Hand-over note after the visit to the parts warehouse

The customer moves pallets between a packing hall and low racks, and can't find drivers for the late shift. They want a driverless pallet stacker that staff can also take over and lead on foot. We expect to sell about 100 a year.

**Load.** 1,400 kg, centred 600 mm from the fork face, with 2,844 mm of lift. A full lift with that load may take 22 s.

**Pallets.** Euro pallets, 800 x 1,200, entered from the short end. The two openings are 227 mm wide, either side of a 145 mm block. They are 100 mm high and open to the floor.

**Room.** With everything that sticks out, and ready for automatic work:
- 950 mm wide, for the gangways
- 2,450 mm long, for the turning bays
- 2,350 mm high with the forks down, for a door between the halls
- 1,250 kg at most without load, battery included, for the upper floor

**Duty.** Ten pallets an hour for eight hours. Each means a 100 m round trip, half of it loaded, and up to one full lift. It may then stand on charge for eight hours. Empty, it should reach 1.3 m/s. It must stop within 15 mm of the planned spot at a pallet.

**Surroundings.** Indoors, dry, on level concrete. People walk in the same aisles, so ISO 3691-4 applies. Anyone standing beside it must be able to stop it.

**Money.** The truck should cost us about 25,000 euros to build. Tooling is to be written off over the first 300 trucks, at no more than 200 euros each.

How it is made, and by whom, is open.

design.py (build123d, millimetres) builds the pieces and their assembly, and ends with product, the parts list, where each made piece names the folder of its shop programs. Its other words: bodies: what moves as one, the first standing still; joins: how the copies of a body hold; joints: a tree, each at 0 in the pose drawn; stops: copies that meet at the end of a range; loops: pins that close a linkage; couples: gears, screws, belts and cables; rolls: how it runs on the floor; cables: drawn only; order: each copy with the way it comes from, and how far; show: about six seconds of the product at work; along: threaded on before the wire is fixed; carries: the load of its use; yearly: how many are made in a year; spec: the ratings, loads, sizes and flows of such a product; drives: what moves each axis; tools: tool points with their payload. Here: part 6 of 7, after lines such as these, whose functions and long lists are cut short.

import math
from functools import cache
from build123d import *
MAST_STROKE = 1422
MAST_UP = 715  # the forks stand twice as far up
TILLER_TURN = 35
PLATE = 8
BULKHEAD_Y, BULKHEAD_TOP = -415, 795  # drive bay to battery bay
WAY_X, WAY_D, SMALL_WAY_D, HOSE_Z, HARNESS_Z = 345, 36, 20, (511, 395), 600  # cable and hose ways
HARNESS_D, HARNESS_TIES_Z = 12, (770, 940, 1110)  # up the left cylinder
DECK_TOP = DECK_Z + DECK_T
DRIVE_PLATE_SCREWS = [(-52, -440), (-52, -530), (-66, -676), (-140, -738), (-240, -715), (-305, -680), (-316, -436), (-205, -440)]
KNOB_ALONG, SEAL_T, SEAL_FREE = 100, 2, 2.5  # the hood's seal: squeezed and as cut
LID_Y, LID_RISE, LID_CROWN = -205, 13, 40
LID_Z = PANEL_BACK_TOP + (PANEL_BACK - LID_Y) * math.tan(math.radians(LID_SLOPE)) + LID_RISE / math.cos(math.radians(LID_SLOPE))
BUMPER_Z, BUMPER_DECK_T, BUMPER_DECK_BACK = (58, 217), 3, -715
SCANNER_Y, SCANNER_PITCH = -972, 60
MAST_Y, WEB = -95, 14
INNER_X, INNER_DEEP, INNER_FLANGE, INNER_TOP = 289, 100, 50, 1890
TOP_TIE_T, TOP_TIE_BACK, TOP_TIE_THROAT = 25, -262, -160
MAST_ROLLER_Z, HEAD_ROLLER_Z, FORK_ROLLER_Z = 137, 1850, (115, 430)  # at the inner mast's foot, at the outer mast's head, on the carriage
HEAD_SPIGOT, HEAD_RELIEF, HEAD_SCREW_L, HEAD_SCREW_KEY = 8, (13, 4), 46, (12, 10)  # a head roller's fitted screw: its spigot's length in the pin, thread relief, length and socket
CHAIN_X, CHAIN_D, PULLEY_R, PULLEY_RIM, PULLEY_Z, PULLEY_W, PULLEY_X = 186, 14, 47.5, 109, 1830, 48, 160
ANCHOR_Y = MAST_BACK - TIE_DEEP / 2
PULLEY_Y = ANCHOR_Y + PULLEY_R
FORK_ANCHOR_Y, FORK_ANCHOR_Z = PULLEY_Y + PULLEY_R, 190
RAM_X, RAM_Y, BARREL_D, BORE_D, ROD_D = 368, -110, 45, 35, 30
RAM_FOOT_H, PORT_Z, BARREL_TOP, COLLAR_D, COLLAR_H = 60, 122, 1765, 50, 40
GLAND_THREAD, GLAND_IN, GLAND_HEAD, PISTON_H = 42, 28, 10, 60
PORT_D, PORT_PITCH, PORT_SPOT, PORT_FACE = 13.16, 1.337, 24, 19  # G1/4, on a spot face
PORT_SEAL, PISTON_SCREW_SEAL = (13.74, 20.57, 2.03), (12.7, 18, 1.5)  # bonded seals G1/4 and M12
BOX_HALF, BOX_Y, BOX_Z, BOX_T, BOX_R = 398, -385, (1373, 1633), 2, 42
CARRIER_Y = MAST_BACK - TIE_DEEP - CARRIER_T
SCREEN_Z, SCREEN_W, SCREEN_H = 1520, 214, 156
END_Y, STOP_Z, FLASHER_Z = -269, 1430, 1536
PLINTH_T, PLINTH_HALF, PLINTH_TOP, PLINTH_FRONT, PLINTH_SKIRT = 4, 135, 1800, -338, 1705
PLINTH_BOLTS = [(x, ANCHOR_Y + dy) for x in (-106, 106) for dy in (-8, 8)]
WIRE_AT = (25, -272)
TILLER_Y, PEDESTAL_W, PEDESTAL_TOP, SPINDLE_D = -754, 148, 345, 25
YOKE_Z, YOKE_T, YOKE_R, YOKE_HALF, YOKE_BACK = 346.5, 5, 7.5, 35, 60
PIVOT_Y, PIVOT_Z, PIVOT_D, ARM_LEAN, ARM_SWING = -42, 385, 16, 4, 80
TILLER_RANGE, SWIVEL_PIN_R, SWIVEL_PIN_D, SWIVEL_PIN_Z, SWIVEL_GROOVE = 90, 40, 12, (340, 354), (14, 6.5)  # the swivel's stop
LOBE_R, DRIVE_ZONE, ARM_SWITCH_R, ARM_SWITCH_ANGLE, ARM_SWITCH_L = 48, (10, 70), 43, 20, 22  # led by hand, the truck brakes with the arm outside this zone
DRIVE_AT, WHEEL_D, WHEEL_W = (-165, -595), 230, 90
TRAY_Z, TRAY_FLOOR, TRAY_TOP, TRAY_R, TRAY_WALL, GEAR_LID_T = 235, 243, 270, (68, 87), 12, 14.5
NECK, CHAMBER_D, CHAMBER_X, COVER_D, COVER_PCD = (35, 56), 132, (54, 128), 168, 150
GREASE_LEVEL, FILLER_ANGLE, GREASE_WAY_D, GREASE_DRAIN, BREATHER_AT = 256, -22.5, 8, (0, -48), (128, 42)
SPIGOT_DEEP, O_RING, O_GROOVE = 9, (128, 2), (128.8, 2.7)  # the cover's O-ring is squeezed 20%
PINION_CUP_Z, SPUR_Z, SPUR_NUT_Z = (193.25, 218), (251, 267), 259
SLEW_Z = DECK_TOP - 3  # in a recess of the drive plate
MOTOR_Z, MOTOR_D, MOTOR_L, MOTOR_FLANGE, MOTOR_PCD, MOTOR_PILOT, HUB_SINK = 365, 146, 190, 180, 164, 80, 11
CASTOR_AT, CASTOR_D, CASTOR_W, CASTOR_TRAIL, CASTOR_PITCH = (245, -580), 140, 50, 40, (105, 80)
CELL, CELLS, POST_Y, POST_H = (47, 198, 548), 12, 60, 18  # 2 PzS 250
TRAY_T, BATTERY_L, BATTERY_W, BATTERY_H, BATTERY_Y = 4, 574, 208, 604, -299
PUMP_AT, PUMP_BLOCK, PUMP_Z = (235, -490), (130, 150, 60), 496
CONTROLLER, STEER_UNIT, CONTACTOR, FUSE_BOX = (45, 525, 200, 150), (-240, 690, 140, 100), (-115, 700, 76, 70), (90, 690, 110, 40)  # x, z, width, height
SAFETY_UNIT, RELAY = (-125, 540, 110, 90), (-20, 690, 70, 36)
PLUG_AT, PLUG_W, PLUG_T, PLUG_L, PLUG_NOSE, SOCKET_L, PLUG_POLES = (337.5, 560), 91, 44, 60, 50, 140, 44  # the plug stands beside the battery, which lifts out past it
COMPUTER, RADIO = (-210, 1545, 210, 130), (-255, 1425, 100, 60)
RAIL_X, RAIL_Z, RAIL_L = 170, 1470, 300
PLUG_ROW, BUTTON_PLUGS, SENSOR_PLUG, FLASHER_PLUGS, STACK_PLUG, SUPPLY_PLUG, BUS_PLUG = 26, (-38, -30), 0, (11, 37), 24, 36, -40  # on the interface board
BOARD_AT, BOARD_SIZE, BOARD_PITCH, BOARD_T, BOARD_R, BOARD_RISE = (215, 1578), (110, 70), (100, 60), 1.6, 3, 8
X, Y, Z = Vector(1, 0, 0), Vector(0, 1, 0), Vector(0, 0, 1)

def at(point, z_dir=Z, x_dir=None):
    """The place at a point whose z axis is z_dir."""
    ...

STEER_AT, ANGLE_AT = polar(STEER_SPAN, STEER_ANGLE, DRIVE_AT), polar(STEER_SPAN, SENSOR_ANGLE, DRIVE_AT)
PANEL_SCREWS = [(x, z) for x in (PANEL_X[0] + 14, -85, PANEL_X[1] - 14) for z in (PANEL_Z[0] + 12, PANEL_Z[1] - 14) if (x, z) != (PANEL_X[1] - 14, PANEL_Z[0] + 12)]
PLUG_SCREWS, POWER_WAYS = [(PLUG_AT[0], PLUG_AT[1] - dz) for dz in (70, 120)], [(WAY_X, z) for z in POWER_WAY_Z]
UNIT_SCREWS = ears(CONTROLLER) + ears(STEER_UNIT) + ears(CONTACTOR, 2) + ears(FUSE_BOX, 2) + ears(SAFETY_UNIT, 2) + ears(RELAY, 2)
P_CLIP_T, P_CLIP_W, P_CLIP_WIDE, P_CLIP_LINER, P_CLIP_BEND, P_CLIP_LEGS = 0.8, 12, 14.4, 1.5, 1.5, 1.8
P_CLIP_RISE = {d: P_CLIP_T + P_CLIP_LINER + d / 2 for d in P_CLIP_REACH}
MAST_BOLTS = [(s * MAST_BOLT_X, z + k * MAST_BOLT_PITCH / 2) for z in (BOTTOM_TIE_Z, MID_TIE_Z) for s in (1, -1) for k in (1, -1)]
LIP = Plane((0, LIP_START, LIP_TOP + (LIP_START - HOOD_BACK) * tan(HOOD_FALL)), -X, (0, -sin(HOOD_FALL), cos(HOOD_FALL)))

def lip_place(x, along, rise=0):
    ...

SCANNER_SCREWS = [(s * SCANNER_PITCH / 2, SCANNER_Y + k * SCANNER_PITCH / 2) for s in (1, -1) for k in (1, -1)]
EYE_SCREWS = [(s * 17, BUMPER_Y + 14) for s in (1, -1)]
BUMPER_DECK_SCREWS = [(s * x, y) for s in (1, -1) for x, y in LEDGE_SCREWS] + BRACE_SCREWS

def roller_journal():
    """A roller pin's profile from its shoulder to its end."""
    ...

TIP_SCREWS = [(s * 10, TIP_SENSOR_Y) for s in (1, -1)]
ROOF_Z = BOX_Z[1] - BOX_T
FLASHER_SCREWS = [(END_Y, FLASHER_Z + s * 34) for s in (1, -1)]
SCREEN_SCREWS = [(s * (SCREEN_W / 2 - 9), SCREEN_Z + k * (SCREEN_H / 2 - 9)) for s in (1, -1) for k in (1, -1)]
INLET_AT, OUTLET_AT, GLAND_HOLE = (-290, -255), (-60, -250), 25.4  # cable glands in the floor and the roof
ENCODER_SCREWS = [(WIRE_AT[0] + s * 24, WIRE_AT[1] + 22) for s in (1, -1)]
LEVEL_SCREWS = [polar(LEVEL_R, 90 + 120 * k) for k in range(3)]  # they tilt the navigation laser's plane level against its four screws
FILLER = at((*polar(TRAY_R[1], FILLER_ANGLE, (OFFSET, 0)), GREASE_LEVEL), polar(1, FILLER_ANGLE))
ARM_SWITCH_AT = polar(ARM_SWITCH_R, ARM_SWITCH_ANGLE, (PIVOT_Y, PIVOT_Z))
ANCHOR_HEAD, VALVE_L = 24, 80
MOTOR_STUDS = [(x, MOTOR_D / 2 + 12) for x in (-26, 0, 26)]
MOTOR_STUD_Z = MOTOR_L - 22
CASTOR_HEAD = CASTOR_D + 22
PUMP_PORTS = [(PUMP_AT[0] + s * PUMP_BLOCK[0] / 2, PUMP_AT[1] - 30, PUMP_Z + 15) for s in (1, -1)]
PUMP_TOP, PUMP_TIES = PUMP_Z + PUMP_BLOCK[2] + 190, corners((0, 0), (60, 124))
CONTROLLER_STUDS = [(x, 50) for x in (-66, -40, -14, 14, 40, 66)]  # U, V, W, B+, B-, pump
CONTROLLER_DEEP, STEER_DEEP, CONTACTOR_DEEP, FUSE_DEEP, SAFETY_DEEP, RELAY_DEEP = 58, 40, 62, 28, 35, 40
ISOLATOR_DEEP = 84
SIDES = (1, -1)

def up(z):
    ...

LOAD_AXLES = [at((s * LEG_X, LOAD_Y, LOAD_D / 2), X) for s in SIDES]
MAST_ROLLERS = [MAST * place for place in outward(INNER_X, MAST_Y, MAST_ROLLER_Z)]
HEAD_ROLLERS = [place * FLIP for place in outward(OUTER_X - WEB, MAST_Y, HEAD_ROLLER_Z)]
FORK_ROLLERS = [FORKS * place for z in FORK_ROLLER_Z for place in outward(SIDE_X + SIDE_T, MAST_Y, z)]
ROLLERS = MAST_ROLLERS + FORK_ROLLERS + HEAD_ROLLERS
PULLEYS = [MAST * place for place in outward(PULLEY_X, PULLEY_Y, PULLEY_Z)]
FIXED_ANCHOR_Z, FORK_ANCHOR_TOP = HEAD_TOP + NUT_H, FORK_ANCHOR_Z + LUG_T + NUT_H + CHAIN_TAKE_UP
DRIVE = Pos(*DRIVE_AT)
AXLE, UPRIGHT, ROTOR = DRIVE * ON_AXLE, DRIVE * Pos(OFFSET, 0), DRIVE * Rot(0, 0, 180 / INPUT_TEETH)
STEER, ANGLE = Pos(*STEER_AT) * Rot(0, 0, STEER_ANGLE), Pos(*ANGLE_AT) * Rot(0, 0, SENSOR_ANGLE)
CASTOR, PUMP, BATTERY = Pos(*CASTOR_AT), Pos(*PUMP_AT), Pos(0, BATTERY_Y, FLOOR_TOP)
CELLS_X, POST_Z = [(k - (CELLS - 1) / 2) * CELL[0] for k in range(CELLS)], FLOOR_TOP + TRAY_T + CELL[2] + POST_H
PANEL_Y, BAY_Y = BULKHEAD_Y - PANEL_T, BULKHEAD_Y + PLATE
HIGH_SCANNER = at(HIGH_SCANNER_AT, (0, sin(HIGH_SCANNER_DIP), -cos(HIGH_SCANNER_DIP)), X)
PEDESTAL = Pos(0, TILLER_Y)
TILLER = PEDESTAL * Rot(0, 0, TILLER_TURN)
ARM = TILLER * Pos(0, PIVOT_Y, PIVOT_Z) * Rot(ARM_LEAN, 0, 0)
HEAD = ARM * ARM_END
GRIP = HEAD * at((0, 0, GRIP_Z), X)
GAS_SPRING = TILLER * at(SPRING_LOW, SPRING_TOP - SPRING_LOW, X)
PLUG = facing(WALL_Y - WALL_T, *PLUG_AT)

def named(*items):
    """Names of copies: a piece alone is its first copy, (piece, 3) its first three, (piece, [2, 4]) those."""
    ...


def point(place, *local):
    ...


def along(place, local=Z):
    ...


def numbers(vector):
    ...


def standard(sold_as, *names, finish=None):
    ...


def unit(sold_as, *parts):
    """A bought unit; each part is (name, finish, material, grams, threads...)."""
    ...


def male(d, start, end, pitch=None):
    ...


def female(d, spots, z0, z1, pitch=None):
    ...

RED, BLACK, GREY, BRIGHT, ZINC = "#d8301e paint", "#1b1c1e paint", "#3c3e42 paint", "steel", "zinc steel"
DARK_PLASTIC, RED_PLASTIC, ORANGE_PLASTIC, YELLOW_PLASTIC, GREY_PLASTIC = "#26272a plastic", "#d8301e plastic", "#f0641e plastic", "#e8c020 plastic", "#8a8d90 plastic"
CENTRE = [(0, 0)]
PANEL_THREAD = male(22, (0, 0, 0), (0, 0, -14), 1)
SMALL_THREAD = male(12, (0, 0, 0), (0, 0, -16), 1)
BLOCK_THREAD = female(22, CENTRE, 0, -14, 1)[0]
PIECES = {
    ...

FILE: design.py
    **unit("battery gauge and hour meter 24 V, 22 mm mounting", ("Battery gauge", DARK_PLASTIC, "PC", 50, PANEL_THREAD)),
    **unit("key switch 22 mm, two positions, with key", ("Key switch", "chrome", "zinc", 60, PANEL_THREAD)),
    **unit("contact block with 22 mm fixing ring, one make and one break contact, 24 V 6 A", *[(name, DARK_PLASTIC, "PA6", 35, BLOCK_THREAD) for name in ("Dial contact block", "Button contact block")]),  # the gauge's has only terminals
    **unit("contact block with 22 mm fixing ring, two positive-opening contacts, 24 V 6 A", ("Stop contact block", DARK_PLASTIC, "PA6", 35, BLOCK_THREAD)),
    **unit("push button 22 mm, flush, red", ("Pause button", "#a01e1e plastic", "PC", 20, PANEL_THREAD)),
    **unit("push button 22 mm, flush, green", ("Start button", "#1e8c46 plastic", "PC", 20, PANEL_THREAD)),
    **unit("key selector 22 mm, manual and automatic, with key", ("Mode button", "chrome", "zinc", 60, PANEL_THREAD)),
    **unit("push button 22 mm, flush, amber", ("Reset button", "#e89a20 plastic", "PC", 20, PANEL_THREAD)),
    **unit("mushroom stop 22 mm with 62 mm yellow collar, twist release", ("Emergency stop", YELLOW_PLASTIC, "PA6", 25, PANEL_THREAD), ("Emergency stop head", RED_PLASTIC, "PA6", 20)),
    **unit("LED direction flasher 24 V 2 W, amber, brass inserts", ("Flasher", "#f08a14 plastic", "PC", 70, *female(4, [(0, z - FLASHER_Z) for _, z in FLASHER_SCREWS], 0, 8))),
    **unit("LED signal tower 38 mm, 24 V 3 W, three lamps and buzzer", ("Lamp stack base", DARK_PLASTIC, "PC", 40, PANEL_THREAD), ("Red lamp", "#c81e1e plastic", "PC", 30), ("Green lamp", "#1e8c46 plastic", "PC", 30),
           ("Amber lamp", "#f08a14 plastic", "PC", 30), ("Lamp stack cap", DARK_PLASTIC, "PC", 8)),
    **unit("panel nut M22 x 1", ("Lamp stack nut", DARK_PLASTIC, "PA6", 3, *female(22, CENTRE, 0, 6, 1))),
    **unit("through-hole Wi-Fi aerial 2.4 and 5 GHz, M12", ("Aerial", DARK_PLASTIC, "ABS", 30, male(12, (0, 0, 0), (0, 0, -10)))),
    **unit("low multi-cable gland M25 x 1.5, nylon", ("Cable gland", DARK_PLASTIC, "PA6", 16, male(25, (0, 0, 0), (0, 0, -10), 1.5))),
    **unit("gland locknut M25 x 1.5, nylon", ("Gland nut", DARK_PLASTIC, "PA6", 2, *female(25, CENTRE, 0, 5, 1.5))),
    **unit("panel touchscreen 7 inch, 12 V 6 W", ("Touchscreen", "#b4b6b8 plastic", "aluminium", 800, *female(4, [(x, z - SCREEN_Z) for x, z in SCREEN_SCREWS], 0, 7)), ("Touchscreen glass", "#7fa8c8 plastic", "glass", 80)),
    **unit("fanless computer 12 V 30 W, CAN, RS-485 and Ethernet, with a fused 24 V feed to its sensor ports", ("Computer", "aluminium", "aluminium", 1700)),
    **unit("Wi-Fi bridge 12 V 4 W", ("Radio", DARK_PLASTIC, "ABS", 150)),
    **unit("DIN rail TH 35 x 7.5, 300 long", ("Mounting rail", ZINC, "steel", 100)),
    **unit("safety controller 24 V 5 W, two-channel inputs, relay outputs and safe CAN, for DIN rail", ("Safety controller", YELLOW_PLASTIC, "PC", 520)),
    **unit("DC converter 24 V to 12 V, 120 W, for DIN rail", ("Converter", "aluminium", "aluminium", 510)),

    **unit("row of 16 spring terminals 2.5 mm2, four of them fused, for DIN rail", ("Terminal row", GREY_PLASTIC, "PA6", 160)),
    **unit("navigation laser scanner 360 degrees, 24 V 12 W, Ethernet", ("Navigation laser", DARK_PLASTIC, "aluminium", 600, *female(5, LEVEL_SCREWS, 0, 32)), ("Navigation laser head", "#9a1c1c plastic", "PC", 300)),
    **unit("obstacle laser scanner 270 degrees, flange mounting, 24 V 6 W", ("High laser", DARK_PLASTIC, "aluminium", 420), ("High laser head", "#9a1c1c plastic", "PC", 150)),
    **unit("safety laser scanner 270 degrees, 24 V 6 W", ("Obstacle laser", YELLOW_PLASTIC, "aluminium", 650, *female(5, [(x, y - SCANNER_Y) for x, y in SCANNER_SCREWS], 0, -10)), ("Obstacle laser head", DARK_PLASTIC, "PC", 150)),
    **unit("infrared distance sensor 24 V 1 W, brass inserts", ("Infrared sensor", YELLOW_PLASTIC, "ABS", 60, *female(4, EYE_SCREWS, BUMPER_Z[1], BUMPER_Z[1] - 9))),
    **unit("self-adhesive safety switch edge 18 x 7, 24 V", ("Switch edge", "black rubber", "rubber", 110)),
    **unit("draw-wire encoder 1.7 m, CANopen, 24 V", ("Height encoder", "aluminium", "aluminium", 420, *female(4, [(x - WIRE_AT[0], y - WIRE_AT[1]) for x, y in ENCODER_SCREWS], 0, -9))),
    **unit("inductive safety switch 24 V, flush face 16, 6 range (on within 4.8, off beyond 9), two self-testing channels", ("Reference switch", "#b4b6b8 plastic", "PA6", 280)),
    **unit("fork-tip photoelectric sensor 24 V, brass inserts", ("Tip sensor", DARK_PLASTIC, "ABS", 35, *female(4, [(x, 0) for x, _ in TIP_SCREWS], 0, -9))),
    **unit("pallet presence sensor 24 V, switches at 15", ("Pallet sensor", YELLOW_PLASTIC, "ABS", 30)),
    **unit("magnetic encoder ring 64, bore 25, 25600 steps", ("Swivel ring", "aluminium", "aluminium", 90, {"male": False, "d": 4, "pitch": 0.7, "from": [0, -19.5, 4], "to": [0, -12.5, 4]})),
    **unit("magnetic ring reader 24 V, CAN", ("Swivel reader", DARK_PLASTIC, "PA6", 35)),
    **unit("gas spring with eyes 10/22, 60 stroke, 1200 N", ("Gas spring tube", BLACK, "steel", 170), ("Gas spring rod", "chrome", "steel", 90)),
    **unit("hollow-shaft throttle unit 24 V, CAN, self-centring", ("Throttle case", DARK_PLASTIC, "PA6", 50), ("Throttle rotor", DARK_PLASTIC, "PA6", 25)),
    **unit("rubber handle grip 12 x 28 x 101", ("Grip", "black rubber", "rubber", 50)),
    **unit("sealed push button 12 mm, 24 V", ("Head button", GREY_PLASTIC, "PA6", 5, SMALL_THREAD)),
    **unit("sealed plunger switch 12 mm, 24 V, switches at 1.5, 4 of travel", ("Belly switch", DARK_PLASTIC, "PA6", 6, SMALL_THREAD)),
    **unit("hex lock nut M12x1, 15 across flats, 2.5 high", ("Button nut", ZINC, "brass", 1.7, *female(12, CENTRE, 0, 2.5, 1))),
    **unit("inductive proximity switch M8x1 x 22, flush, 3 mm range, 24 V", ("Arm switch", "chrome", "brass", 8, male(8, (0, 0, 0), (0, 0, ARM_SWITCH_L), 1))),
    **standard("ISO4035 M8x1", "Arm switch nut"),
}
for name in ("Tower grommet", "Harness tie", "Pallet flap", "Guide strip", "Edge clip liner", "Feed clip liner"):
    PIECES[name]["flexible"] = True
PIECES["Pulley washer"] = PIECES["End washer"]
PIECES["Side cover"]["threads"] = female(10, [GREASE_DRAIN], CHAMBER_X[1] + 10, CHAMBER_X[1] - SPIGOT_DEEP, 1)
PIECES["Gear housing"]["threads"] = [{"male": False, "d": 10, "pitch": 1, "from": point(FILLER), "to": point(FILLER, 0, 0, -TRAY_WALL)}]
PIECES["Gear lid"]["threads"] = female(10, [BREATHER_AT], GEAR_LID_T, 0, 1)
PIECES["Tiller yoke"]["threads"] = [{"male": False, "d": 8, "pitch": 1, "from": [-YOKE_HALF, *ARM_SWITCH_AT], "to": [YOKE_T - YOKE_HALF, *ARM_SWITCH_AT]}]
PIECES["Head roller pin"]["threads"] = female(16, CENTRE, HEAD_SPIGOT + 1, roller_journal()[-1][1])
PIECES["Head roller screw"]["threads"] = [male(16, (0, 0, -WEB - HEAD_SPIGOT - HEAD_RELIEF[1]), (0, 0, -HEAD_SCREW_L))]
PIECES["Cylinder collar"]["threads"] = female(GLAND_THREAD, CENTRE, COLLAR_H, COLLAR_H - 20, 1.5)
PIECES["Cylinder gland"]["threads"] = [male(GLAND_THREAD, (0, 0, -4), (0, 0, -17), 1.5)]

BODIES = {
    "chassis": named("Bulkhead"),
    "drive unit": named("Gear housing", "Wheel seal", "Wheel bearing cup", "Cover bearing cup", "Side cover", "Cover shim", "Cover O-ring", ("Cover screw", 6), ("Grease plug", 2), "Pinion cartridge", ("Pinion bearing cup", 2), ("Cartridge screw", 4),
                        ("Lid dowel", 2), "Gear lid", ("Gear lid screw", 8), "Breather plug", "Steering pin", "Hub dowel", "Input bearing outer ring", "Ring gear", "Input seal", "Slewing inner ring", "Motor flange", ("Hub screw", 8),
                        "Traction stator", ("Motor screw", 4), "Brake body", ("Brake screw", 3), "Speed encoder case", ("Speed encoder screw", 2)),
    "drive wheel": named("Wheel shaft", "Wheel bearing cone", "Crown spacer", "Crown shim", "Crown key", "Crown wheel", "Cover bearing cone", "End washer", "End bolt", ("Wheel stud", 5), "Drive wheel centre", "Drive tyre", ("Wheel nut", 5)),
    "upright shaft": named("Bevel pinion", "Pinion shim", ("Pinion bearing cone", 2), "Spur key", "Spur wheel", "Spur nut"),
    "traction rotor": named("Input shaft", "Input bearing inner ring", "Input circlip", "Motor key", "Traction rotor", "Brake disc", "Speed encoder disc"),
    "steering pinion": named("Steering motor shaft", "Steering pinion", "Steering circlip"),
    "sensor pinion": named("Angle sensor shaft", "Sensor pinion", "Sensor circlip"),
    "castor": named("Castor fork"),
    "castor wheel": named("Castor wheel"),
    **{f"load wheel {k}": named(("Load wheel core", [k]), ("Load tyre", [k]), ("Load bearing outer ring", [2 * k - 1, 2 * k])) for k in (1, 2)},
    "inner mast": named(("Inner upright", 2), ("Inner rail", 4), "Inner tie", "Switch flag", "Top tie", ("Pulley lug", 2), ("Pulley pin", 2), ("Pulley washer", 2), ("Pulley bolt", 2), ("Pulley bearing inner ring", 4), ("Pulley circlip", 2), ("Roller pin", 2), ("Roller shim", 4),
                        ("Mast roller hub", 2), ("Roller circlip", 2), ("Cylinder rod", 2), ("Piston", 2), ("Piston seal", 2), ("Guide strip", 2), ("Piston screw seal", 2), ("Piston screw", 2), ("Rod screw", 2), "Wire hook", ("Wire hook screw", 2)),
    "carriage": named("Carriage plate", ("Fork", 2), ("Fork rib", 4), ("Fork sole", 2), ("Fork heel", 2), ("Root doubler", 2), ("Lead tube", 2), ("Roller plate", 2), ("Anchor plate", 2), ("Roller pin", range(3, 7)), ("Roller shim", range(5, 13)), ("Carriage roller hub", 4),
                      ("Roller circlip", range(3, 7)), ("Fork chain anchor", 2), ("Fork anchor nut", 6), ("Feed clip", [2]), ("Feed clip liner", [2]), ("Feed clip screw", [2]), ("Cable bush", [6]), "Pallet sensor", ("Pallet sensor screw", 2),
                      "Sensor guard", ("Sensor guard screw", 4), "Pallet flap", "Flap strip", ("Flap screw", 2), ("Tip sensor", 2), ("Tip sensor screw", 4)),
    **{f"pulley {k}": named(("Chain pulley", [k]), ("Pulley bearing outer ring", [2 * k - 1, 2 * k])) for k in (1, 2)},
    **{f"mast roller {k}": named(("Mast roller", [k])) for k in (1, 2)},
    **{f"head roller {k}": named(("Head roller", [k])) for k in (1, 2)},
    **{f"carriage roller {k}": named(("Carriage roller", [k])) for k in range(1, 5)},
    "tiller": named("Tiller spindle", "Spindle circlip", "Swivel ring", "Swivel ring screw", "Tiller yoke", "Swivel stop", "Arm switch", "Arm switch nut", ("Pivot bush", 2), "Arm stop pin", "Lower spring pin",
                    ("Lower spring sleeve", 2), "Tiller turret", ("Turret screw", 2)),
    "tiller arm": named("Tiller arm", ("Arm foot", 2), "Pivot pin", "Upper spring pin", ("Upper spring sleeve", 2), ("Guard shell", 2), ("Head screw", 2), "Console front", "Console back", "Grip bar", ("Grip bar washer", 2), ("Grip bar screw", 2), ("Grip", 2),
                        ("Console screw", 4), "Throttle case", ("Head button", 3), "Belly switch", ("Button nut", 4), "Belly button"),  # the belly button moves 3.5 on its switch's plunger
    "gas spring rod": named("Gas spring rod"),
    "gas spring tube": named("Gas spring tube"),
    "butterflies": named("Throttle rotor", ("Butterfly", 2)),
    "battery lid": named("Battery lid"),
}


def join(how, piece, *others):
    """Each copy of a piece to each of the others."""
    return [[a, b, how] for a in named(piece) for b in named(*others)]


def in_turn(how, piece, other):
    """Copy to copy, in their order; where there are fewer of the second, each takes as many as fall to it."""
    first, second = named(piece), named(other)
    return [[name, second[k * len(second) // len(first)], how] for k, name in enumerate(first)]


def both_sides(how, piece, other):
    """Copies that alternate right and left, to the right and the left one of the other piece."""
    return [[name, f"{other}-{k % 2 + 1}", how] for k, name in enumerate(named(piece))]


# Screws in what turns or shakes (drive unit, steering, castor, pistons, rods, pulleys, head rollers, axles, set screws) are set with thread locker; the chain anchors have lock nuts.
JOINS = [
    *join("weld", ("Side panel", 2), "Bulkhead", "Mast wall", "Battery floor", "Apron", "Nose rim"), *join("weld", "Bulkhead", "Deck", "Battery floor", ("Leg", 2)), *join("weld", "Mast wall", "Wall band", "Battery floor", ("Leg", 2)),
    *join("weld", "Deck", "Side panel"), *join("weld", "Drive frame", "Deck", "Bulkhead", ("Side panel", [2])),
    *join("weld", "Battery floor", ("Leg", 2), ("Battery stop", 2)), *join("weld", "Nose rim", "Apron", "Nose post"), *join("weld", "Nose post", "Deck"), *both_sides("weld", ("Lid lug", 2), "Side panel"),
    *in_turn("weld", ("Leg cheek", 4), ("Leg", 2)), *join("weld", ("Leg bridge", 2), ("Leg cheek", 2)), *join("weld", ("Leg bridge", [3, 4]), ("Leg cheek", [3, 4])),
    *join("weld", "Bumper band", ("Bumper ledge", 2), "Bumper rail"), *join("weld", "Bumper lip", "Bumper rail", "Bumper brace"), *join("glue", "Switch edge", "Bumper rail"),
    *join("weld", ("Tray wall", 2), "Tray floor"), *join("weld", "Tray wall", ("Tray wall", [2])), *join("rests", "Tray floor", "Battery floor"), *join("rests", ("Cell", CELLS), "Tray floor"),
    *join("weld", ("Outer upright", 2), "Bottom tie", "Middle tie", "Box tie", "Head tie"), *both_sides("weld", ("Mast foot", 2), "Outer upright"), *join("weld", "Switch pad", ("Outer upright", [2])),
    *join("weld", "Head tie", ("Hoisting lug", 2)), *join("weld", "Switch flag", ("Inner upright", [2])),
    *both_sides("weld", ("Cylinder guard", 2), "Outer upright"), *both_sides("weld", ("Cylinder foot", 2), "Cylinder barrel"), *both_sides("weld", ("Cylinder collar", 2), "Cylinder barrel"),
    *both_sides("press", ("Rod wiper", 2), "Cylinder gland"), *both_sides("press", ("Piston seal", 2), "Piston"),  # the U-cup is stretched into its groove
    *in_turn("snap", ("Roller circlip", 6), ("Roller pin", 6)), *in_turn("snap", ("Roller circlip", [7, 8]), ("Head roller pin", 2)), *in_turn("snap", ("Pulley circlip", 2), ("Pulley pin", 2)), *join("snap", "Input circlip", "Input shaft"),
    *join("snap", "Steering circlip", "Steering motor shaft"), *join("snap", "Sensor circlip", "Angle sensor shaft"), *join("snap", "Spindle circlip", "Tiller spindle"),
    *join("glue", "Touchscreen", "Touchscreen glass"),
    *join("weld", ("Inner upright", 2), "Inner tie", "Top tie"), *join("weld", "Top tie", ("Pulley lug", 2), ("Inner rail", 4)), *both_sides("weld", ("Roller pin", 2), "Inner upright"), *both_sides("weld", ("Inner rail", 4), "Inner upright"),
    *join("weld", "Carriage plate", ("Fork", 2), ("Fork rib", 4), ("Roller plate", 2), ("Anchor plate", 2)), *in_turn("weld", ("Fork rib", 4), ("Fork", 2)), *both_sides("weld", ("Anchor plate", 2), "Roller plate"),
    *both_sides("weld", ("Roller pin", range(3, 7)), "Roller plate"), *both_sides("weld", ("Fork sole", 2), "Fork"), *in_turn("weld", ("Fork rib", 4), ("Fork sole", 2)),
    *join("weld", "Carriage plate", ("Fork heel", 2), ("Root doubler", 2)), *both_sides("weld", ("Fork heel", 2), "Fork"), *both_sides("weld", ("Root doubler", 2), "Roller plate"),
    *both_sides("weld", ("Lead tube", 2), "Root doubler"), *in_turn("weld", ("Lead tube", 2), ("Fork rib", [2, 3])),
    *in_turn("press", ("Pulley bearing outer ring", 4), ("Chain pulley", 2)), *in_turn("press", ("Load bearing outer ring", 4), ("Load wheel core", 2)),
    *join("press", "Gear housing", "Wheel seal", "Wheel bearing cup", ("Lid dowel", 2)), *join("press", "Side cover", "Cover bearing cup"), *join("press", "Pinion cartridge", ("Pinion bearing cup", 2)),
    *join("press", "Gear lid", "Steering pin", "Hub dowel"), *join("press", "Drive plate", ("Steering stop", 2)), *join("press", "Mast wall", ("Mast dowel", 2)), *join("press", "Head tie", ("Plinth dowel", 2)),
    *join("press", "Ring gear", "Input seal"), *join("press", "Input shaft", "Input bearing inner ring"),
    *join("press", "Wheel shaft", ("Wheel stud", 5)), *join("press", "Traction rotor", "Speed encoder disc"),  # the encoder's hub has a clamp ring of its own
    *join("weld", "Box carrier", "Box case", "Box floor"), *join("weld", "Box case", "Box floor"), *join("weld", ("Tower cheek", 2), "Laser tower", "Tower base", "Scanner seat"), *join("weld", "Laser plinth", ("Plinth gusset", 2)),
    *join("press", "Box door", ("Door nut", 2)), *join("press", "Box floor", "Latch nut"), *join("press", "Tower base", ("Tower nut", 4)), *join("press", "Scanner seat", ("High laser nut", 4)), *join("press", "Laser tower", ("Navigation laser nut", 4)),
    *join("press", "Bulkhead", ("Cable bush", 3), ("Small cable bush", [3, 4])), *join("press", "Mast wall", ("Cable bush", [4])), *join("press", "Deck", ("Cable bush", [5])), *join("press", "Carriage plate", ("Cable bush", [6])),
    *join("press", "Apron", "Small cable bush"), *join("press", "Bumper brace", ("Small cable bush", [2])), *join("tie", ("Harness tie", len(HARNESS_TIES_Z)), ("Cylinder barrel", [2])),
    *join("snap", "Mounting rail", "Safety controller", "Converter", "Terminal row"),
    *join("press", "Tiller pedestal", ("Spindle bush", 2)), *join("weld", "Tiller yoke", "Tiller spindle", "Swivel stop"), *join("press", "Tiller yoke", ("Pivot bush", 2), "Arm stop pin", "Lower spring pin"),
    *join("weld", "Tiller arm", ("Arm foot", 2)), *join("press", "Pivot pin", ("Arm foot", 2)), *join("press", "Upper spring pin", "Tiller arm"), *join("press", ("Grip", 2), "Grip bar"),
    *join("glue", "Guard shell", ("Guard shell", [2])), *join("glue", "Belly button", "Belly switch"), *join("glue", ("Butterfly", 2), "Throttle rotor"),
]


def hinge(name, on, moves, place, **more):
    return {"name": name, "type": "hinge", "on": on, "moves": moves, "at": point(place), "axis": numbers(along(place)), **more}


LIFT_RANGE = [-MAST_UP, MAST_STROKE - MAST_UP]
LID_OPENS, SWIVEL_ENDS = 77.3, [-TILLER_RANGE - TILLER_TURN, TILLER_RANGE - TILLER_TURN]
JOINTS = [
    hinge("steer", "chassis", "drive unit", DRIVE * up(SLEW_Z), range=[-90, 90]),
    hinge("drive wheel", "drive unit", "drive wheel", AXLE),
    hinge("upright shaft", "drive unit", "upright shaft", UPRIGHT * up(PINION_CUP_Z[1])),
    hinge("traction rotor", "drive unit", "traction rotor", DRIVE * up(MOTOR_Z)),
    hinge("steering pinion", "chassis", "steering pinion", STEER * up(DECK_TOP)),
    hinge("sensor pinion", "chassis", "sensor pinion", ANGLE * up(DECK_TOP)),
    hinge("castor", "chassis", "castor", CASTOR * up(CASTOR_HEAD)),  # it also rises a few millimetres on its spring
    hinge("castor wheel", "castor", "castor wheel", CASTOR * at((0, -CASTOR_TRAIL, CASTOR_D / 2), X)),
    *[hinge(f"load wheel {k}", "chassis", f"load wheel {k}", place) for k, place in enumerate(LOAD_AXLES, 1)],
    {"name": "lift", "type": "slide", "on": "chassis", "moves": "inner mast", "at": [0, MAST_Y, MAST_UP + MAST_ROLLER_Z], "axis": [0, 0, 1], "range": LIFT_RANGE},
    {"name": "carriage", "type": "slide", "on": "inner mast", "moves": "carriage", "at": [0, MAST_Y, 2 * MAST_UP + FORK_ROLLER_Z[0]], "axis": [0, 0, 1], "range": LIFT_RANGE},
    *[hinge(f"pulley {k}", "inner mast", f"pulley {k}", place) for k, place in enumerate(PULLEYS, 1)],
    *[hinge(f"mast roller {k}", "inner mast", f"mast roller {k}", place) for k, place in enumerate(MAST_ROLLERS, 1)],
    *[hinge(f"head roller {k}", "chassis", f"head roller {k}", place) for k, place in enumerate(HEAD_ROLLERS, 1)],
    *[hinge(f"carriage roller {k}", "carriage", f"carriage roller {k}", place) for k, place in enumerate(FORK_ROLLERS, 1)],
    hinge("tiller swivel", "chassis", "tiller", PEDESTAL * up(PEDESTAL_TOP), range=SWIVEL_ENDS, holds_by="hand"),
    hinge("tiller pitch", "tiller", "tiller arm", ARM * at((0, 0, 0), X), range=[0, ARM_SWING], holds_by="hand"),  # let go, the gas spring raises it to its stop
    hinge("gas spring eye", "tiller", "gas spring rod", GAS_SPRING * at((0, 0, 0), X)),
    {"name": "gas spring", "type": "slide", "on": "gas spring rod", "moves": "gas spring tube", "at": point(GAS_SPRING, 0, 0, 110), "axis": numbers(along(GAS_SPRING))},
    hinge("throttle", "tiller arm", "butterflies", GRIP, range=[-35, 35], holds_by="hand"),  # the unit's own spring centres it
    hinge("battery lid", "chassis", "battery lid", at((0, LID_Y, LID_Z), -X), range=[0, LID_OPENS], holds_by="hand"),  # open, it leans past centre on the mast
]


def put(items, way=None, travel=60, *then):
    """A step: where it comes from and how far, and any further straight moves on its way out."""
    step = {"put": [items] if isinstance(items, str) and items[0] == "@" else named(*items) if isinstance(items, list) else named(items)}
    if then:
        return {**step, "path": [numbers(way * travel), *map(numbers, then)]}
    return step if way is None else {**step, "from": numbers(way), "travel": travel}


def from_both(piece, way, travel=60, count=2):
    """Two steps for copies that alternate right and left."""
    return [put((piece, range(first, count + 1, 2)), way * s, travel) for first, s in enumerate(SIDES, 1)]


def one_by_one(piece, count, way, travel):
    return [put((piece, [k]), way, travel) for k in range(1, count + 1)]


def group(name, *steps):
    return {"group": name, "steps": list(steps)}


def ring_pair(name, k):
    return [(f"{name} inner ring", [k]), (f"{name} outer ring", [k])]


def load_wheel(k):
    ends = [2 * k - 1, 2 * k]
    return [group(f"load wheel {k}", put([("Load wheel core", [k]), ("Load tyre", [k])]), *[put(ring_pair("Load bearing", n), X * s) for n, s in zip(ends, SIDES)], *[put(("Wheel spacer", [n]), X * s) for n, s in zip(ends, SIDES)]),
            put(f"@load wheel {k}", Z, 120), put(("Load axle", [k]), X * SIDES[k - 1], 140), put(("Axle set screw", ends), Z)]


def cylinder(k):
    this = lambda *pieces: [(piece, [k]) for piece in pieces]
    return [group(f"ram {k}", put(this("Cylinder rod")), put(this("Piston"), -Z), put(this("Piston seal"), -Z), {**put(this("Guide strip")), "in_place": "wound"}, put(this("Piston screw seal"), -Z), put(this("Piston screw"), -Z, 100)),
            group(f"cylinder {k}", put(this("Cylinder barrel")), put(this("Cylinder foot"), -Z), put(this("Cylinder collar"), Z), put(f"@ram {k}", Z, 900), put(this("Cylinder gland"), Z, 900), put(this("Rod wiper"), Z, 900),
                  put(this("Port seal"), -Y), put(this("Burst valve"), -Y))]


def pulley(k):
    out, this = X * SIDES[k - 1], lambda piece: (piece, [k])
    return group(f"pulley {k}", put(this("Chain pulley")), put(ring_pair("Pulley bearing", 2 * k - 1), -out), put(ring_pair("Pulley bearing", 2 * k), out), put(this("Pulley pin"), -out), put(this("Pulley circlip"), out))


def roller(kind, k, place, out):
    """Roller k of its kind, with the shims and the circlip of that place among all rollers."""
    return [put(("Roller shim", [2 * place - 1]), out), put([(f"{kind} roller hub", [k]), (f"{kind} roller", [k])], out), put(("Roller shim", [2 * place]), out), put(("Roller circlip", [place]), out)]


def rollers(kind, pins):
    steps = []
    for k, pin in enumerate(pins, 1):
        out = X * SIDES[(k - 1) % 2]
        steps += [put(("Roller pin", [pin]), out), *roller(kind, k, pin, out)]
    return steps


def head_roller(k):
    """It drops between the raised inner mast's rails."""
    out = X * SIDES[k - 1]
    return [group(f"head roller {k}", put(("Head roller pin", [k])), *roller("Head", k, len(ROLLERS) - 2 + k, -out)), put(f"@head roller {k}", Z, 80, out * 80), put(("Head roller screw", [k]), out)]


LIP_UP, SCANNER_OUT = LIP.z_dir, along(HIGH_SCANNER)
ACROSS, BEHIND, HEAD_UP, HEAD_BACK = along(TILLER, X), along(TILLER, Y), along(HEAD), along(HEAD, Y)
# The battery is charged in the truck. Once the box is on, the cells lift out one by one under it; the whole tray lifts out with the box unscrewed.
ORDER = [
    put("Bulkhead"), put(("Leg", 2), Y), put("Battery floor", Z), put("Mast wall", Z), put("Wall band", Y), put("Deck", -Y), put("Drive frame", Z), *from_both("Side panel", X), put("Apron", -Y, 260), put("Nose rim", -Y, 260), put("Nose post", -Y),
    put(("Battery stop", 2), Z, 800), put(("Lid lug", 2), Z, 120), put(("Leg cheek", 4), Y), put(("Leg bridge", 4), Z),
    group("drive plate", put("Drive plate"), put(("Steering stop", 2), -Z)), put("@drive plate", -Z, 330), put(("Drive plate screw", len(DRIVE_PLATE_SCREWS)), Z),
    put(("Cable bush", 4), -Y), put(("Cable bush", [5]), Z), put(("Small cable bush", [1, 3, 4]), -Y), put(("Mast dowel", 2), Y), put(["Battery socket", "Battery plug"], Z, 420), put(("Plug screw", 2), Y),
    *load_wheel(1), *load_wheel(2), put(["Castor housing", "Castor fork", "Castor wheel"], -Z, 320), put(("Castor screw", 4), -Z, 300),
    group("pinion", put("Pinion cartridge"), put([("Pinion bearing cup", [1]), ("Pinion bearing cone", [1])], -Z), put([("Pinion bearing cup", [2]), ("Pinion bearing cone", [2])], Z), put("Pinion shim", -Z), put("Bevel pinion", -Z, 120), put("Spur key", X, 5, Z * 50)),
    group("input", put("Input shaft"), put(ring_pair("Input bearing", 1), Z, 140), put("Input circlip", Z, 140)),
    group("gearbox", put("Gear housing"), put("Wheel seal", X, 140), put(["Wheel bearing cup", "Wheel bearing cone"], X, 140), group("wheel shaft", put("Wheel shaft"), put(("Wheel stud", 5), X, 160)), put("@wheel shaft", -X, 160), put("Crown spacer", X, 110), put("Crown shim", X, 110), put("Crown key", Y, 8, X * 80), put("Crown wheel", X, 80),
          put("Cover bearing cone", X), put("End washer", X), put("End bolt", X), group("cover", put("Side cover"), put("Cover shim", -X), put("Cover bearing cup", -X), put("Cover O-ring", -X)), put("@cover", X), put(("Cover screw", 6), X), put("Grease plug", X),
          put("@pinion", Z, 120), put(("Cartridge screw", 4), Z), put("Spur wheel", Z), put("Spur nut", Z), put(("Lid dowel", 2), Z), put("Gear lid", Z), put(("Gear lid screw", 8), Z), put(("Grease plug", [2]), along(FILLER)), put("Breather plug", Z), put(["Steering pin", "Hub dowel"], Z),
          put("@input", Z), put("Ring gear", Z, 140), put("Input seal", Z, 100), put("Motor key", along(ROTOR, X)), put(["Drive wheel centre", "Drive tyre"], -X, 120), put(("Wheel nut", 5), -X)),
    group("panel", put("Controller plate"), put(["Drive controller", "Steering controller", "Main contactor", "Fuse holder", "Safety module", "Control relay"], -Y),
          put(("Controller washer", len(UNIT_SCREWS)), -Y), put(("Controller screw", len(UNIT_SCREWS)), -Y)),
    put("@panel", -Y, 450), put(("Controller plate screw", len(PANEL_SCREWS)), -Y, 450), put(["Steering motor", "Steering motor shaft"], Z, 60, Y * -400), put(("Steering motor screw", 4), Z, 250, Y * -400),
    put(["Slewing outer ring", "Slewing inner ring"], Z, 600), put(("Slewing screw", 12), Z, 600), put("@gearbox", -Z, 420), put("Motor flange", Z, 600), put(("Hub screw", 8), Z, 600),
    put(["Traction stator", "Traction rotor"], Z, 520), put(("Motor screw", 4), Z, 520), put(["Brake body", "Brake disc"], Z, 330), put(("Brake screw", 3), Z, 330), put(["Speed encoder case", "Speed encoder disc"], Z, 280), put(("Speed encoder screw", 2), Z, 280),
    put("Steering pinion", -Z, 300), put("Steering circlip", -Z, 300),
    put(["Angle sensor", "Angle sensor shaft"], Z, 600), put(("Angle sensor screw", 2), Z, 600), put("Sensor pinion", -Z, 300), put("Sensor circlip", -Z, 300),
    group("power pack", put(["Oil tank", "Valve block", "Pump motor"]), put(("Pump tie screw", 4), Z, 280)), put("@power pack", -Y, 450), put(("Pump washer", 2), -Y, 450), put(("Pump screw", 2), -Y, 450),
    put("Battery switch", -LIP_UP, 40, Y * -300), put(("Battery switch screw", 2), -LIP_UP),
    group("battery", put("Tray floor"), put("Tray wall", Z, 620), put(("Tray wall", [2]), Z, 620), *one_by_one("Cell", CELLS, Z, 620), put([("Cell link", CELLS - 1), ("Battery lug", 2)], Z), put(("Pole screw", 2 * CELLS), Z)),
    group("carriage", put("Carriage plate"), put(("Root doubler", 2), -Y), put(("Fork rib", 4), Y), put(("Lead tube", 2), -Y, 900), put(("Fork", 2), Z, 500), put(("Fork sole", 2), -Z), put(("Fork heel", 2), Z), put(("Roller plate", 2), -Y), put(("Anchor plate", 2), -Y, 140), *rollers("Carriage", range(3, 7)),
          put([("Feed clip", [2]), ("Feed clip liner", [2])], -X), put(("Feed clip screw", [2]), -X), put(("Fork anchor nut", 2), Z, 350), put(("Fork chain anchor", 2), Z, 400), put(("Fork anchor nut", [3, 4]), -Z, 180), put(("Fork anchor nut", [5, 6]), -Z, 180),
          put(("Cable bush", [6]), -Y), put("Pallet sensor", Y), put(("Pallet sensor screw", 2), Y), put("Sensor guard", Y), put(("Sensor guard screw", 4), Y), put("Pallet flap", Y), put("Flap strip", Y), put(("Flap screw", 2), Y),
          put(("Tip sensor", 2), -Z, 80), put(("Tip sensor screw", 4), Z)),
    group("inner mast", put("Top tie"), put(("Inner upright", 2), -Z), *from_both("Inner rail", X, 60, 4), put(["Inner tie", "Switch flag"], -Y), put(("Pulley lug", 2), -Z), *rollers("Mast", (1, 2)),
          pulley(1), pulley(2), put("@pulley 1", X, 22, Y * -150), put("@pulley 2", -X, 22, Y * -150), *from_both("Pulley washer", -X), *from_both("Pulley bolt", -X),
          put("Wire hook", Z), put(("Wire hook screw", 2), Z), put("@carriage", -Z, 1200)),
    group("mast", put(("Outer upright", 2)), put(["Bottom tie", "Middle tie", "Box tie", "Head tie", "Switch pad"], -Y), *from_both("Hoisting lug", X), put(("Mast foot", 2), -Z), put(("Cylinder guard", 2), Y, 100), put(("Plinth dowel", 2), Z),
          put(("Mast anchor nut", 2), Z), put(("Mast chain anchor", 2), Z, 170), put(("Mast anchor nut", [3, 4]), -Z), put(("Mast anchor nut", [5, 6]), -Z), put(["Feed clip", "Feed clip liner"], -Y), put("Feed clip screw", -Y),
          put("@inner mast", Z, 1150), *head_roller(1), *head_roller(2), *cylinder(1), *cylinder(2), *[put(f"@cylinder {k}", -Y, 25, X * s * 150) for k, s in enumerate(SIDES, 1)], put(("Cylinder foot screw", 2), -Z), put(("Rod screw", 2), Z),
          *from_both("Cylinder eye", X, 80, 4), *from_both("Cylinder eye screw", X, 60, 8), put("Reference switch", -Y), put(("Reference switch screw", 2), -Y)),
    put("@mast", Y, 150, Z * 900), put(("Mast bolt", len(MAST_BOLTS)), Y),
    {**put(("Harness tie", len(HARNESS_TIES_Z))), "in_place": "tied"}, put("@battery", Z, 780, X * 720), put("Battery lid", Z, 100), *from_both("Lid pivot", X),
    group("bumper", put("Bumper band"), put("Bumper rail", -Y), put("Bumper lip", Z, 160), put(("Bumper ledge", 2), Z), put("Bumper brace", Y, 200), put(("Small cable bush", [2]), Y), put("Switch edge", -Y),
          put(["Edge lead clip", "Edge clip liner"], -Z), put("Edge clip screw", -Z), put([("Edge lead clip", [2]), ("Edge clip liner", [2])], Y), put(("Edge clip screw", [2]), Y), put("Infrared sensor", Y, 30, Z * 100),
          group("bumper deck", put("Bumper deck"), put(["Obstacle laser", "Obstacle laser head"], -Z), put(("Obstacle laser screw", 4), Z)), put("@bumper deck", Z, 160),
          put(("Bumper deck screw", len(BUMPER_DECK_SCREWS)), Z), put(("Infrared sensor screw", 2), Z)),
    put("@bumper", -Y, 450), *from_both("Bumper screw", X, 30, 8),
    group("pedestal", put("Tiller pedestal"), put("Spindle bush", Z), put(("Spindle bush", [2]), -Z)),
    put("@pedestal", Z, 600), put(("Pedestal screw", 4), Z, 600), put("Swivel reader", -Z, 300), put(("Reader screw", 2), -Z, 300),
    group("hood", put("Hood"), put(["Battery gauge", "Key switch"], -Y, 100), put(("Dial contact block", 2), Y, 260)),
    put("Hood seal", LIP_UP), put("@hood", Z, 40, Y * -500), put(("Hood washer", 4), LIP_UP), put(("Hood screw", 4), LIP_UP), put("Battery switch knob", LIP_UP),
    group("console back", put("Console back"), put(("Head button", 3), HEAD_BACK), put(("Button nut", 3), -HEAD_BACK)),
    group("console", put("Console front"), put("Belly switch", -HEAD_BACK), put(("Button nut", [4]), HEAD_BACK), put(["Throttle case", "Throttle rotor"], HEAD_BACK), put("@console back", HEAD_BACK), put(("Console screw", 4), HEAD_BACK),
          *[put(("Butterfly", [k]), ACROSS * s, 30, HEAD_UP * 100) for k, s in enumerate(SIDES, 1)],
          put(("Grip", 2), HEAD_UP, 100), put("Grip bar", ACROSS, 420), put("Belly button", -HEAD_BACK)),
    group("arm", put("Tiller arm"), put(("Upper spring sleeve", 2), -along(ARM), 260), put(("Arm foot", 2), -along(ARM), 70),
          group("guard", put("Guard shell"), put(("Guard shell", [2]), HEAD_BACK)), put("@guard", HEAD_UP), put(("Head screw", 2), HEAD_BACK), put("@console", HEAD_UP, 150), *from_both("Grip bar washer", ACROSS), *from_both("Grip bar screw", ACROSS)),
    group("tiller", put("Tiller yoke"), put("Tiller spindle", Z, 160), put("Swivel stop", -Z), put("Arm switch", -ACROSS), put("Arm switch nut", ACROSS, 24, Z * 40), *from_both("Pivot bush", ACROSS), put(("Lower spring sleeve", 2), -BEHIND), put(["Gas spring tube", "Gas spring rod"], Z), put("Lower spring pin", ACROSS, 100),
          put("@arm", along(ARM), 260), put("Pivot pin", ACROSS, 100), put("Arm stop pin", ACROSS, 100), put("Upper spring pin", ACROSS, 100), put("Tiller turret", BEHIND, 200), put(("Turret screw", 2), BEHIND)),
    put("@tiller", Z, 90, Y * -300), put("Spindle circlip", -Z, 280), put("Swivel ring", -Z, 280), put("Swivel ring screw", -BEHIND, 12, Z * -280),
    group("door", put("Box door"), put(("Door nut", 2), -Z, 260), put(["Touchscreen", "Touchscreen glass"], -Y), put(("Touchscreen screw", 4), Y), put(["Start button", "Pause button", "Reset button", "Mode button"], -Y), put(("Button contact block", 4), Y)),
    group("box", put("Box carrier"), put("Box case", -Y), put("Box floor", -Z), put("Latch nut", Y, 20, Z * 40, Y * -60), put(["Computer", "Radio", "Mounting rail", ("Standoff", 4)], -Y, 200), put([("Computer screw", 6), ("Rail screw", 2)], -Y, 200),
          put("Interface board", -Y, 200), put(("Board screw", 4), -Y, 200),
          *[put([("Emergency stop", [k]), ("Emergency stop head", [k])], X * s) for k, s in enumerate(SIDES, 1)], *[put(("Stop contact block", [k]), X * -s, 16, Y * -150) for k, s in enumerate(SIDES, 1)],
          *from_both("Flasher", X), *from_both("Flasher screw", -X, 20, 4), put(["Lamp stack base", "Red lamp", "Green lamp", "Amber lamp", "Lamp stack cap"], Z), put(("Aerial", 2), Z), put(["Lamp stack nut", ("Aerial nut", 2)], -Z, 16, Y * -150),
          put("Cable gland", -Z), put(("Cable gland", [2]), Z), put("Gland nut", Z, 12, Y * -170), put(("Gland nut", [2]), -Z, 12, Y * -170)),
    put("@box", -Y, 100), put(("Carrier screw", 4), -Y, 200), put(["Safety controller", "Converter", "Terminal row"], -Y, 200), put("@door", -Y, 100), put(("Door screw", 2), Z), put("Latch screw", -Y),
    group("tower", put("Laser tower"), put(("Navigation laser nut", 4), -Z, 240), group("tower base", put("Tower base"), put(("Tower nut", 4), Z, 240), put("Tower grommet", -Z, 20)), put("@tower base", -Z, 240), put("Tower cheek", X),
          group("scanner seat", put("Scanner seat"), put(("High laser nut", 4), -SCANNER_OUT)), put("@scanner seat", -X, 180), put(("Tower cheek", [2]), -X),
          put(["Navigation laser", "Navigation laser head"], Z), put(("Navigation laser screw", 4), Z), put(("Levelling screw", 3), Z),
          put(["High laser", "High laser head"], -Z - Y * 0.2, 130), put(("High laser screw", 4), SCANNER_OUT, 130)),
    group("plinth", put("Laser plinth"), put(("Plinth gusset", 2), -Z, 100), put("Height encoder", -Z, 120), put(("Height encoder screw", 2), Z), put("@tower", Z), put(("Tower screw", 4), -Z, 120)),
    put("@plinth", Z, 8, Y * -100), put(("Plinth screw", len(PLINTH_BOLTS)), Z),
]


def cable(d, finish, *stations, on="chassis"):
    """A station is a point, or (point, direction), or (point, direction, body); without a direction it runs on from its neighbours."""
    full = [(s, None) if isinstance(s, Vector) or not isinstance(s[0], (tuple, list, Vector)) else s for s in stations]
    points, through = [Vector(s[0]) for s in full], []
    for k, (_, way, *body) in enumerate(full):
        if way is None:
            way = (points[k + 1] - points[k]).normalized() + (points[k] - points[k - 1]).normalized()
        through.append([body[0] if body else on, [round(v, 2) for v in points[k]], [round(v, 3) for v in Vector(way).normalized()]])
    return {"d": d, "finish": finish, "through": through}


def lifted(x, y, z):
    """A point of the carriage."""
    return x, y, z + 2 * MAST_UP


def over_pulley(x):
    z = PULLEY_Z + MAST_UP
    return [((x, ANCHOR_Y, z), Z, "inner mast"), ((x, PULLEY_Y, z + PULLEY_R), Y, "inner mast"), ((x, FORK_ANCHOR_Y, z), -Z, "inner mast")]


def socket(dx, dz=0):
    """A pin of the drive controller's socket."""
    return (CONTROLLER[0] + dx, PANEL_Y - CONTROLLER_DEEP - 14, CONTROLLER[1] - 48 + dz), -Y


def safe(dx, top):
    """A socket in the top or the bottom of the safety module."""
    s = 1 if top else -1
    return (SAFETY_UNIT[0] + dx, PANEL_Y - SAFETY_DEEP + 12, SAFETY_UNIT[1] + s * SAFETY_UNIT[3] / 2), Z * s


def blade(side, row):
    """A blade of the control relay: the coil's on the left, the contact's on the right; fed at the top."""
    return RELAY[0] + 10 * side, PANEL_Y - RELAY_DEEP, RELAY[1] + 9 * row


def clipped(place, d, way, *body):
    """Straight through a P-clip."""
    middle = Vector(point(place, 0, 0, P_CLIP_RISE[d]))
    return [(middle + way * s * P_CLIP_W * 0.7, way, *body) for s in (-1, 1)]


PLUS, MINUS, SIGNAL, BUS, HOSE = "red rubber", "black rubber", "grey plastic", "black plastic", "black rubber"
LEADS = [(-1, PLUS), (1, SIGNAL)]  # the two wires of a switch, side by side
POWER_D, PHASE_D, HOSE_D = 13, 8, 13  # 50 mm2, 25 mm2, DN6 hose
STUD_U, STUD_V, STUD_W, STUD_PLUS, STUD_MINUS, STUD_PUMP = [(CONTROLLER[0] + x, PANEL_Y - CONTROLLER_DEEP - 12, CONTROLLER[1] + z) for x, z in CONTROLLER_STUDS]
SWITCH_STUDS = [point(lip_place(s * 13, KNOB_ALONG, -PLATE - ISOLATOR_DEEP)) for s in SIDES]
FUSE_STUDS = [(FUSE_BOX[0] + s * 28, PANEL_Y - FUSE_DEEP - 12, FUSE_BOX[1]) for s in SIDES]
CONTACTOR_STUDS = [(CONTACTOR[0], PANEL_Y - CONTACTOR_DEEP - 12, CONTACTOR[1] + s * 20) for s in SIDES]
STEER_SOCKET = lambda dx: ((STEER_UNIT[0] + dx, PANEL_Y - STEER_DEEP - 12, STEER_UNIT[1] - 31), -Y)
LUG_Y, LUG_Z = BATTERY_Y - POST_Y + 40, POST_Z + 7.5
PLUG_ENDS, SOCKET_ENDS = [[(point(PLUG, s * PLUG_POLES / 2, y, PLUG_T / 2), -Z) for s in SIDES] for y in (PLUG_L, -SOCKET_L)]  # plus and minus
POWER_WAY = [((x, BULKHEAD_Y + PLATE / 2, z), -Y) for x, z in POWER_WAYS]
COIL_Y, COIL_Z = BULKHEAD_Y - PUMP_BLOCK[1] - 40, PUMP_Z + PUMP_BLOCK[2] / 2
STEER_FUSE = [(FUSE_BOX[0] - 20, PANEL_Y - 19, FUSE_BOX[1] + s * FUSE_BOX[3] / 2) for s in (-1, 1)]  # in and out

DRIVE_X, DRIVE_Y = DRIVE_AT
HOSE_END = RAM_Y - PORT_FACE - PORT_SEAL[2] - VALVE_L
TERMINALS_Y, RAIL_TOP = CARRIER_Y - 22, RAIL_Z + 48
BOARD_EDGE = lambda dx, top: ((BOARD_AT[0] + dx, CARRIER_Y - BOARD_RISE - BOARD_T, BOARD_AT[1] + (PLUG_ROW if top else -PLUG_ROW)), -Y)
BLOCK_BACK, COMPUTER_END = BOX_Y + BOX_T + 44, COMPUTER[0] + COMPUTER[2] / 2 - 15
INLET = lambda dx: [((INLET_AT[0] + dx, INLET_AT[1], z), Z) for z in (BOX_Z[0] - 30, BOX_Z[0] + 11)]
OUTLET = lambda dx, dy: [((OUTLET_AT[0] + dx, OUTLET_AT[1] + dy, z), Z) for z in (ROOF_Z - 10, BOX_Z[1] + 23)]

# Supply rails
#   24 V power: twelve 250 Ah cells, 320 A battery plug, 350 A battery switch, 250 A fuse, 350 A main contactor, drive controller; 50 mm2 cable and cell links.
#     The controller holds its battery current to 270 A, traction yielding to the pump; with the steering that is 315 A at most, for seconds. A rated lift draws 175 A.
#     The charger stands apart and takes the battery's plug.
#     Traction motor: three phases of 25 mm2 from the drive controller, 180 A peak. Pump motor: its pump stage, 270 A peak.
#     Steering motor: steering controller behind the 40 A fuse and the contactor, 45 A peak, 6 mm2, its encoder in the same cable.
#   Key circuit: 2 A fuse, key switch, the control relay's coil (0.1 A), battery minus.
#   24 V control, 8.5 A at most, 2.5 mm2: 15 A fuse and the relay's 40 A contact to the safety module and to the drive controller, which feeds the lowering valve (1.5 A), gauge,
#     swivel reader and tiller head with its arm switch; the angle sensor hangs on the steering controller. The harness takes this rail, CAN and the stop circuit from the safety module to the box.
#   Stop circuit: the safety controller in the box reads both stop buttons, the mode selector and the mast's reference switch, each on two channels, and the reset button;
#     it hands them to the safety module by safe CAN, and only reports them to the computer. The safety module reads the obstacle laser
#     with the switch edge and infrared sensor, the speed encoder, the pressure switch, and by safe CAN the angle sensor.
#     Only the module feeds the contactor's coil, the brake (1.3 A) and the blocking valve (1 A): a stop cuts drive, steering, lifting and lowering, whatever the controllers do.
#     It trips above 0.3 m/s forks first, and whenever the reference switch is off: that is on only before its flag, with the forks raised less than 300,
#     so a raised mast, a start at height and a broken lead all give the low speed. It switches the obstacle laser's fields with mode, speed and steering angle.
#     Under 11 bar the forks have landed and the chains go slack: it shuts the blocking valve.
#   In the box: fused terminals to the safety controller, the converter, the interface board (lamps, flashers, start and pause buttons, fork sensors), and the computer's sensor ports (both upper lasers, height encoder).
#     The high laser watches the half of its plane that lies ahead.
#   12 V: converter, 10 A, to the computer, which feeds screen and radio.
CABLES = [
    *[cable(CHAIN_D, "blackened steel", ((s * CHAIN_X, ANCHOR_Y, FIXED_ANCHOR_Z + 18), Z), *over_pulley(s * CHAIN_X), (lifted(s * CHAIN_X, FORK_ANCHOR_Y, FORK_ANCHOR_TOP + 18), -Z, "carriage")) for s in SIDES],
    cable(1.2, "steel", ((*WIRE_AT, PLINTH_TOP + 10), Z), ((*WIRE_AT, INNER_TOP + TOP_TIE_T + MAST_UP + 1), Z, "inner mast")),  # draw wire
    cable(HOSE_D, HOSE, (PUMP_PORTS[0], X), ((WAY_X, -470, HOSE_Z[0]), Y), ((WAY_X, BAY_Y, HOSE_Z[0]), Y), ((352, -350, 440), -Z), ((RAM_X, -345, 220), -Z), ((RAM_X, -250, PORT_Z), Y), ((RAM_X, HOSE_END, PORT_Z), Y)),
    cable(HOSE_D, HOSE, (PUMP_PORTS[1], -X), ((120, -515, 460), -Z), (75, -475, 405), ((-10, -452, HOSE_Z[1]), -X), ((-300, -458, HOSE_Z[1]), -X), ((-WAY_X, -411, HOSE_Z[1]), Y), ((-355, -320, 300), -Z),
          ((-RAM_X, -325, 200), -Z), ((-RAM_X, -250, PORT_Z), Y), ((-RAM_X, HOSE_END, PORT_Z), Y)),
    # 24 V power
    cable(POWER_D, MINUS, ((CELLS_X[-1], LUG_Y, LUG_Z), Y), ((250, -272, 712), Z), ((283, -243, 757), X + Y), ((PLUG_ENDS[1][0][0], PLUG_ENDS[1][0][1], 705), -Z), PLUG_ENDS[1]),
    cable(POWER_D, PLUS, ((CELLS_X[0], LUG_Y, LUG_Z), Y), ((-215, -270, 720), X + Z), ((60, -280, 775), X), ((300, -250, 785), X + Y * 0.4), ((PLUG_ENDS[0][0][0], PLUG_ENDS[0][0][1], 715), -Z), PLUG_ENDS[0]),
    cable(POWER_D, PLUS, SOCKET_ENDS[0], ((360, -260, 372), -Y), ((360, -305, 420), Z), ((358, -320, 700), Z), POWER_WAY[0], ((295, -462, 772), -X), (220, -470, 760), (60, -500, 715), (5, -515, 730), (SWITCH_STUDS[1], Z)),
    cable(POWER_D, PLUS, (SWITCH_STUDS[0], -Z), (35, -535, 715), (80, -525, 685), (FUSE_STUDS[0], Y)),
    cable(POWER_D, PLUS, (FUSE_STUDS[1], -Y), ((10, -560, 685), -X), ((-70, -555, 715), -X), (CONTACTOR_STUDS[0], Y)),
    cable(POWER_D, PLUS, (CONTACTOR_STUDS[1], -Y), (-90, -545, 670), (-30, -560, 630), (40, -535, 585), (STUD_PLUS, Y)),
    cable(POWER_D, MINUS, SOCKET_ENDS[1], ((316, -260, 372), -Y), ((316, -305, 420), Z), ((325, -325, 600), Z), POWER_WAY[1], ((335, -520, 655), -Y - X * 0.3), ((235, -612, 620), -X), ((130, -606, 585), -X), (STUD_MINUS, Y)),
    cable(POWER_D, PLUS, (STUD_PLUS, -Y), (70, -550, 605), (80, -565, 645), (110, -555, 760), (175, -515, 795), ((PUMP_AT[0] - 30, PUMP_AT[1], PUMP_TOP), -Z)),
    cable(POWER_D, MINUS, (STUD_PUMP, -Y), (115, -525, 585), (135, -585, 675), (170, -590, 780), (210, -545, 790), ((PUMP_AT[0] - 10, PUMP_AT[1] - 30, PUMP_TOP), -Z)),
    *[cable(PHASE_D, "orange plastic", (stud, -Y), ((stud[0] - 25, -570 - 10 * k, 610), Z), ((DRIVE_X + 60, -565 - 10 * k, 650 + 10 * k), -X), ((DRIVE_X - x, DRIVE_Y + y - 4, 605), -Z, "drive unit"),
            ((DRIVE_X - x, DRIVE_Y + y, MOTOR_Z + MOTOR_STUD_Z), -Z, "drive unit")) for k, (stud, (x, y)) in enumerate(zip((STUD_U, STUD_V, STUD_W), MOTOR_STUDS))],
    cable(7, PLUS, (CONTACTOR_STUDS[1], -Y), (-105, -525, 665), (-55, -525, 640), (50, -460, 640), (STEER_FUSE[0], Z)),
    cable(7, PLUS, (STEER_FUSE[1], Z), ((20, -440, 752), -X), ((-130, -470, 755), -X), ((-200, -515, 705), -Z), (STEER_SOCKET(35)[0], Y)),
    cable(7, MINUS, (STUD_MINUS, -Y), (75, -525, 595), (15, -545, 665), (-95, -540, 730), (-200, -515, 675), (STEER_SOCKET(18)[0], Y)),
    cable(9, BUS, STEER_SOCKET(-10), ((STEER_AT[0], -512, 610), -Z), ((*STEER_AT, DECK_TOP + 228), -Z)),
    # 24 V control
    cable(5, SIGNAL, STEER_SOCKET(-38), ((-320, -545, 600), -Z), ((ANGLE_AT[0], ANGLE_AT[1] + 10, 440), -Z), ((*ANGLE_AT, DECK_TOP + 34), -Z)),
    cable(5, SIGNAL, socket(-40, 8), ((-25, -520, 520), Z), ((-70, -490, 612), Z - X), ((-150, -470, 625), -X), ((-215, -505, 635), -X + Z), (STEER_SOCKET(2)[0], Y)),
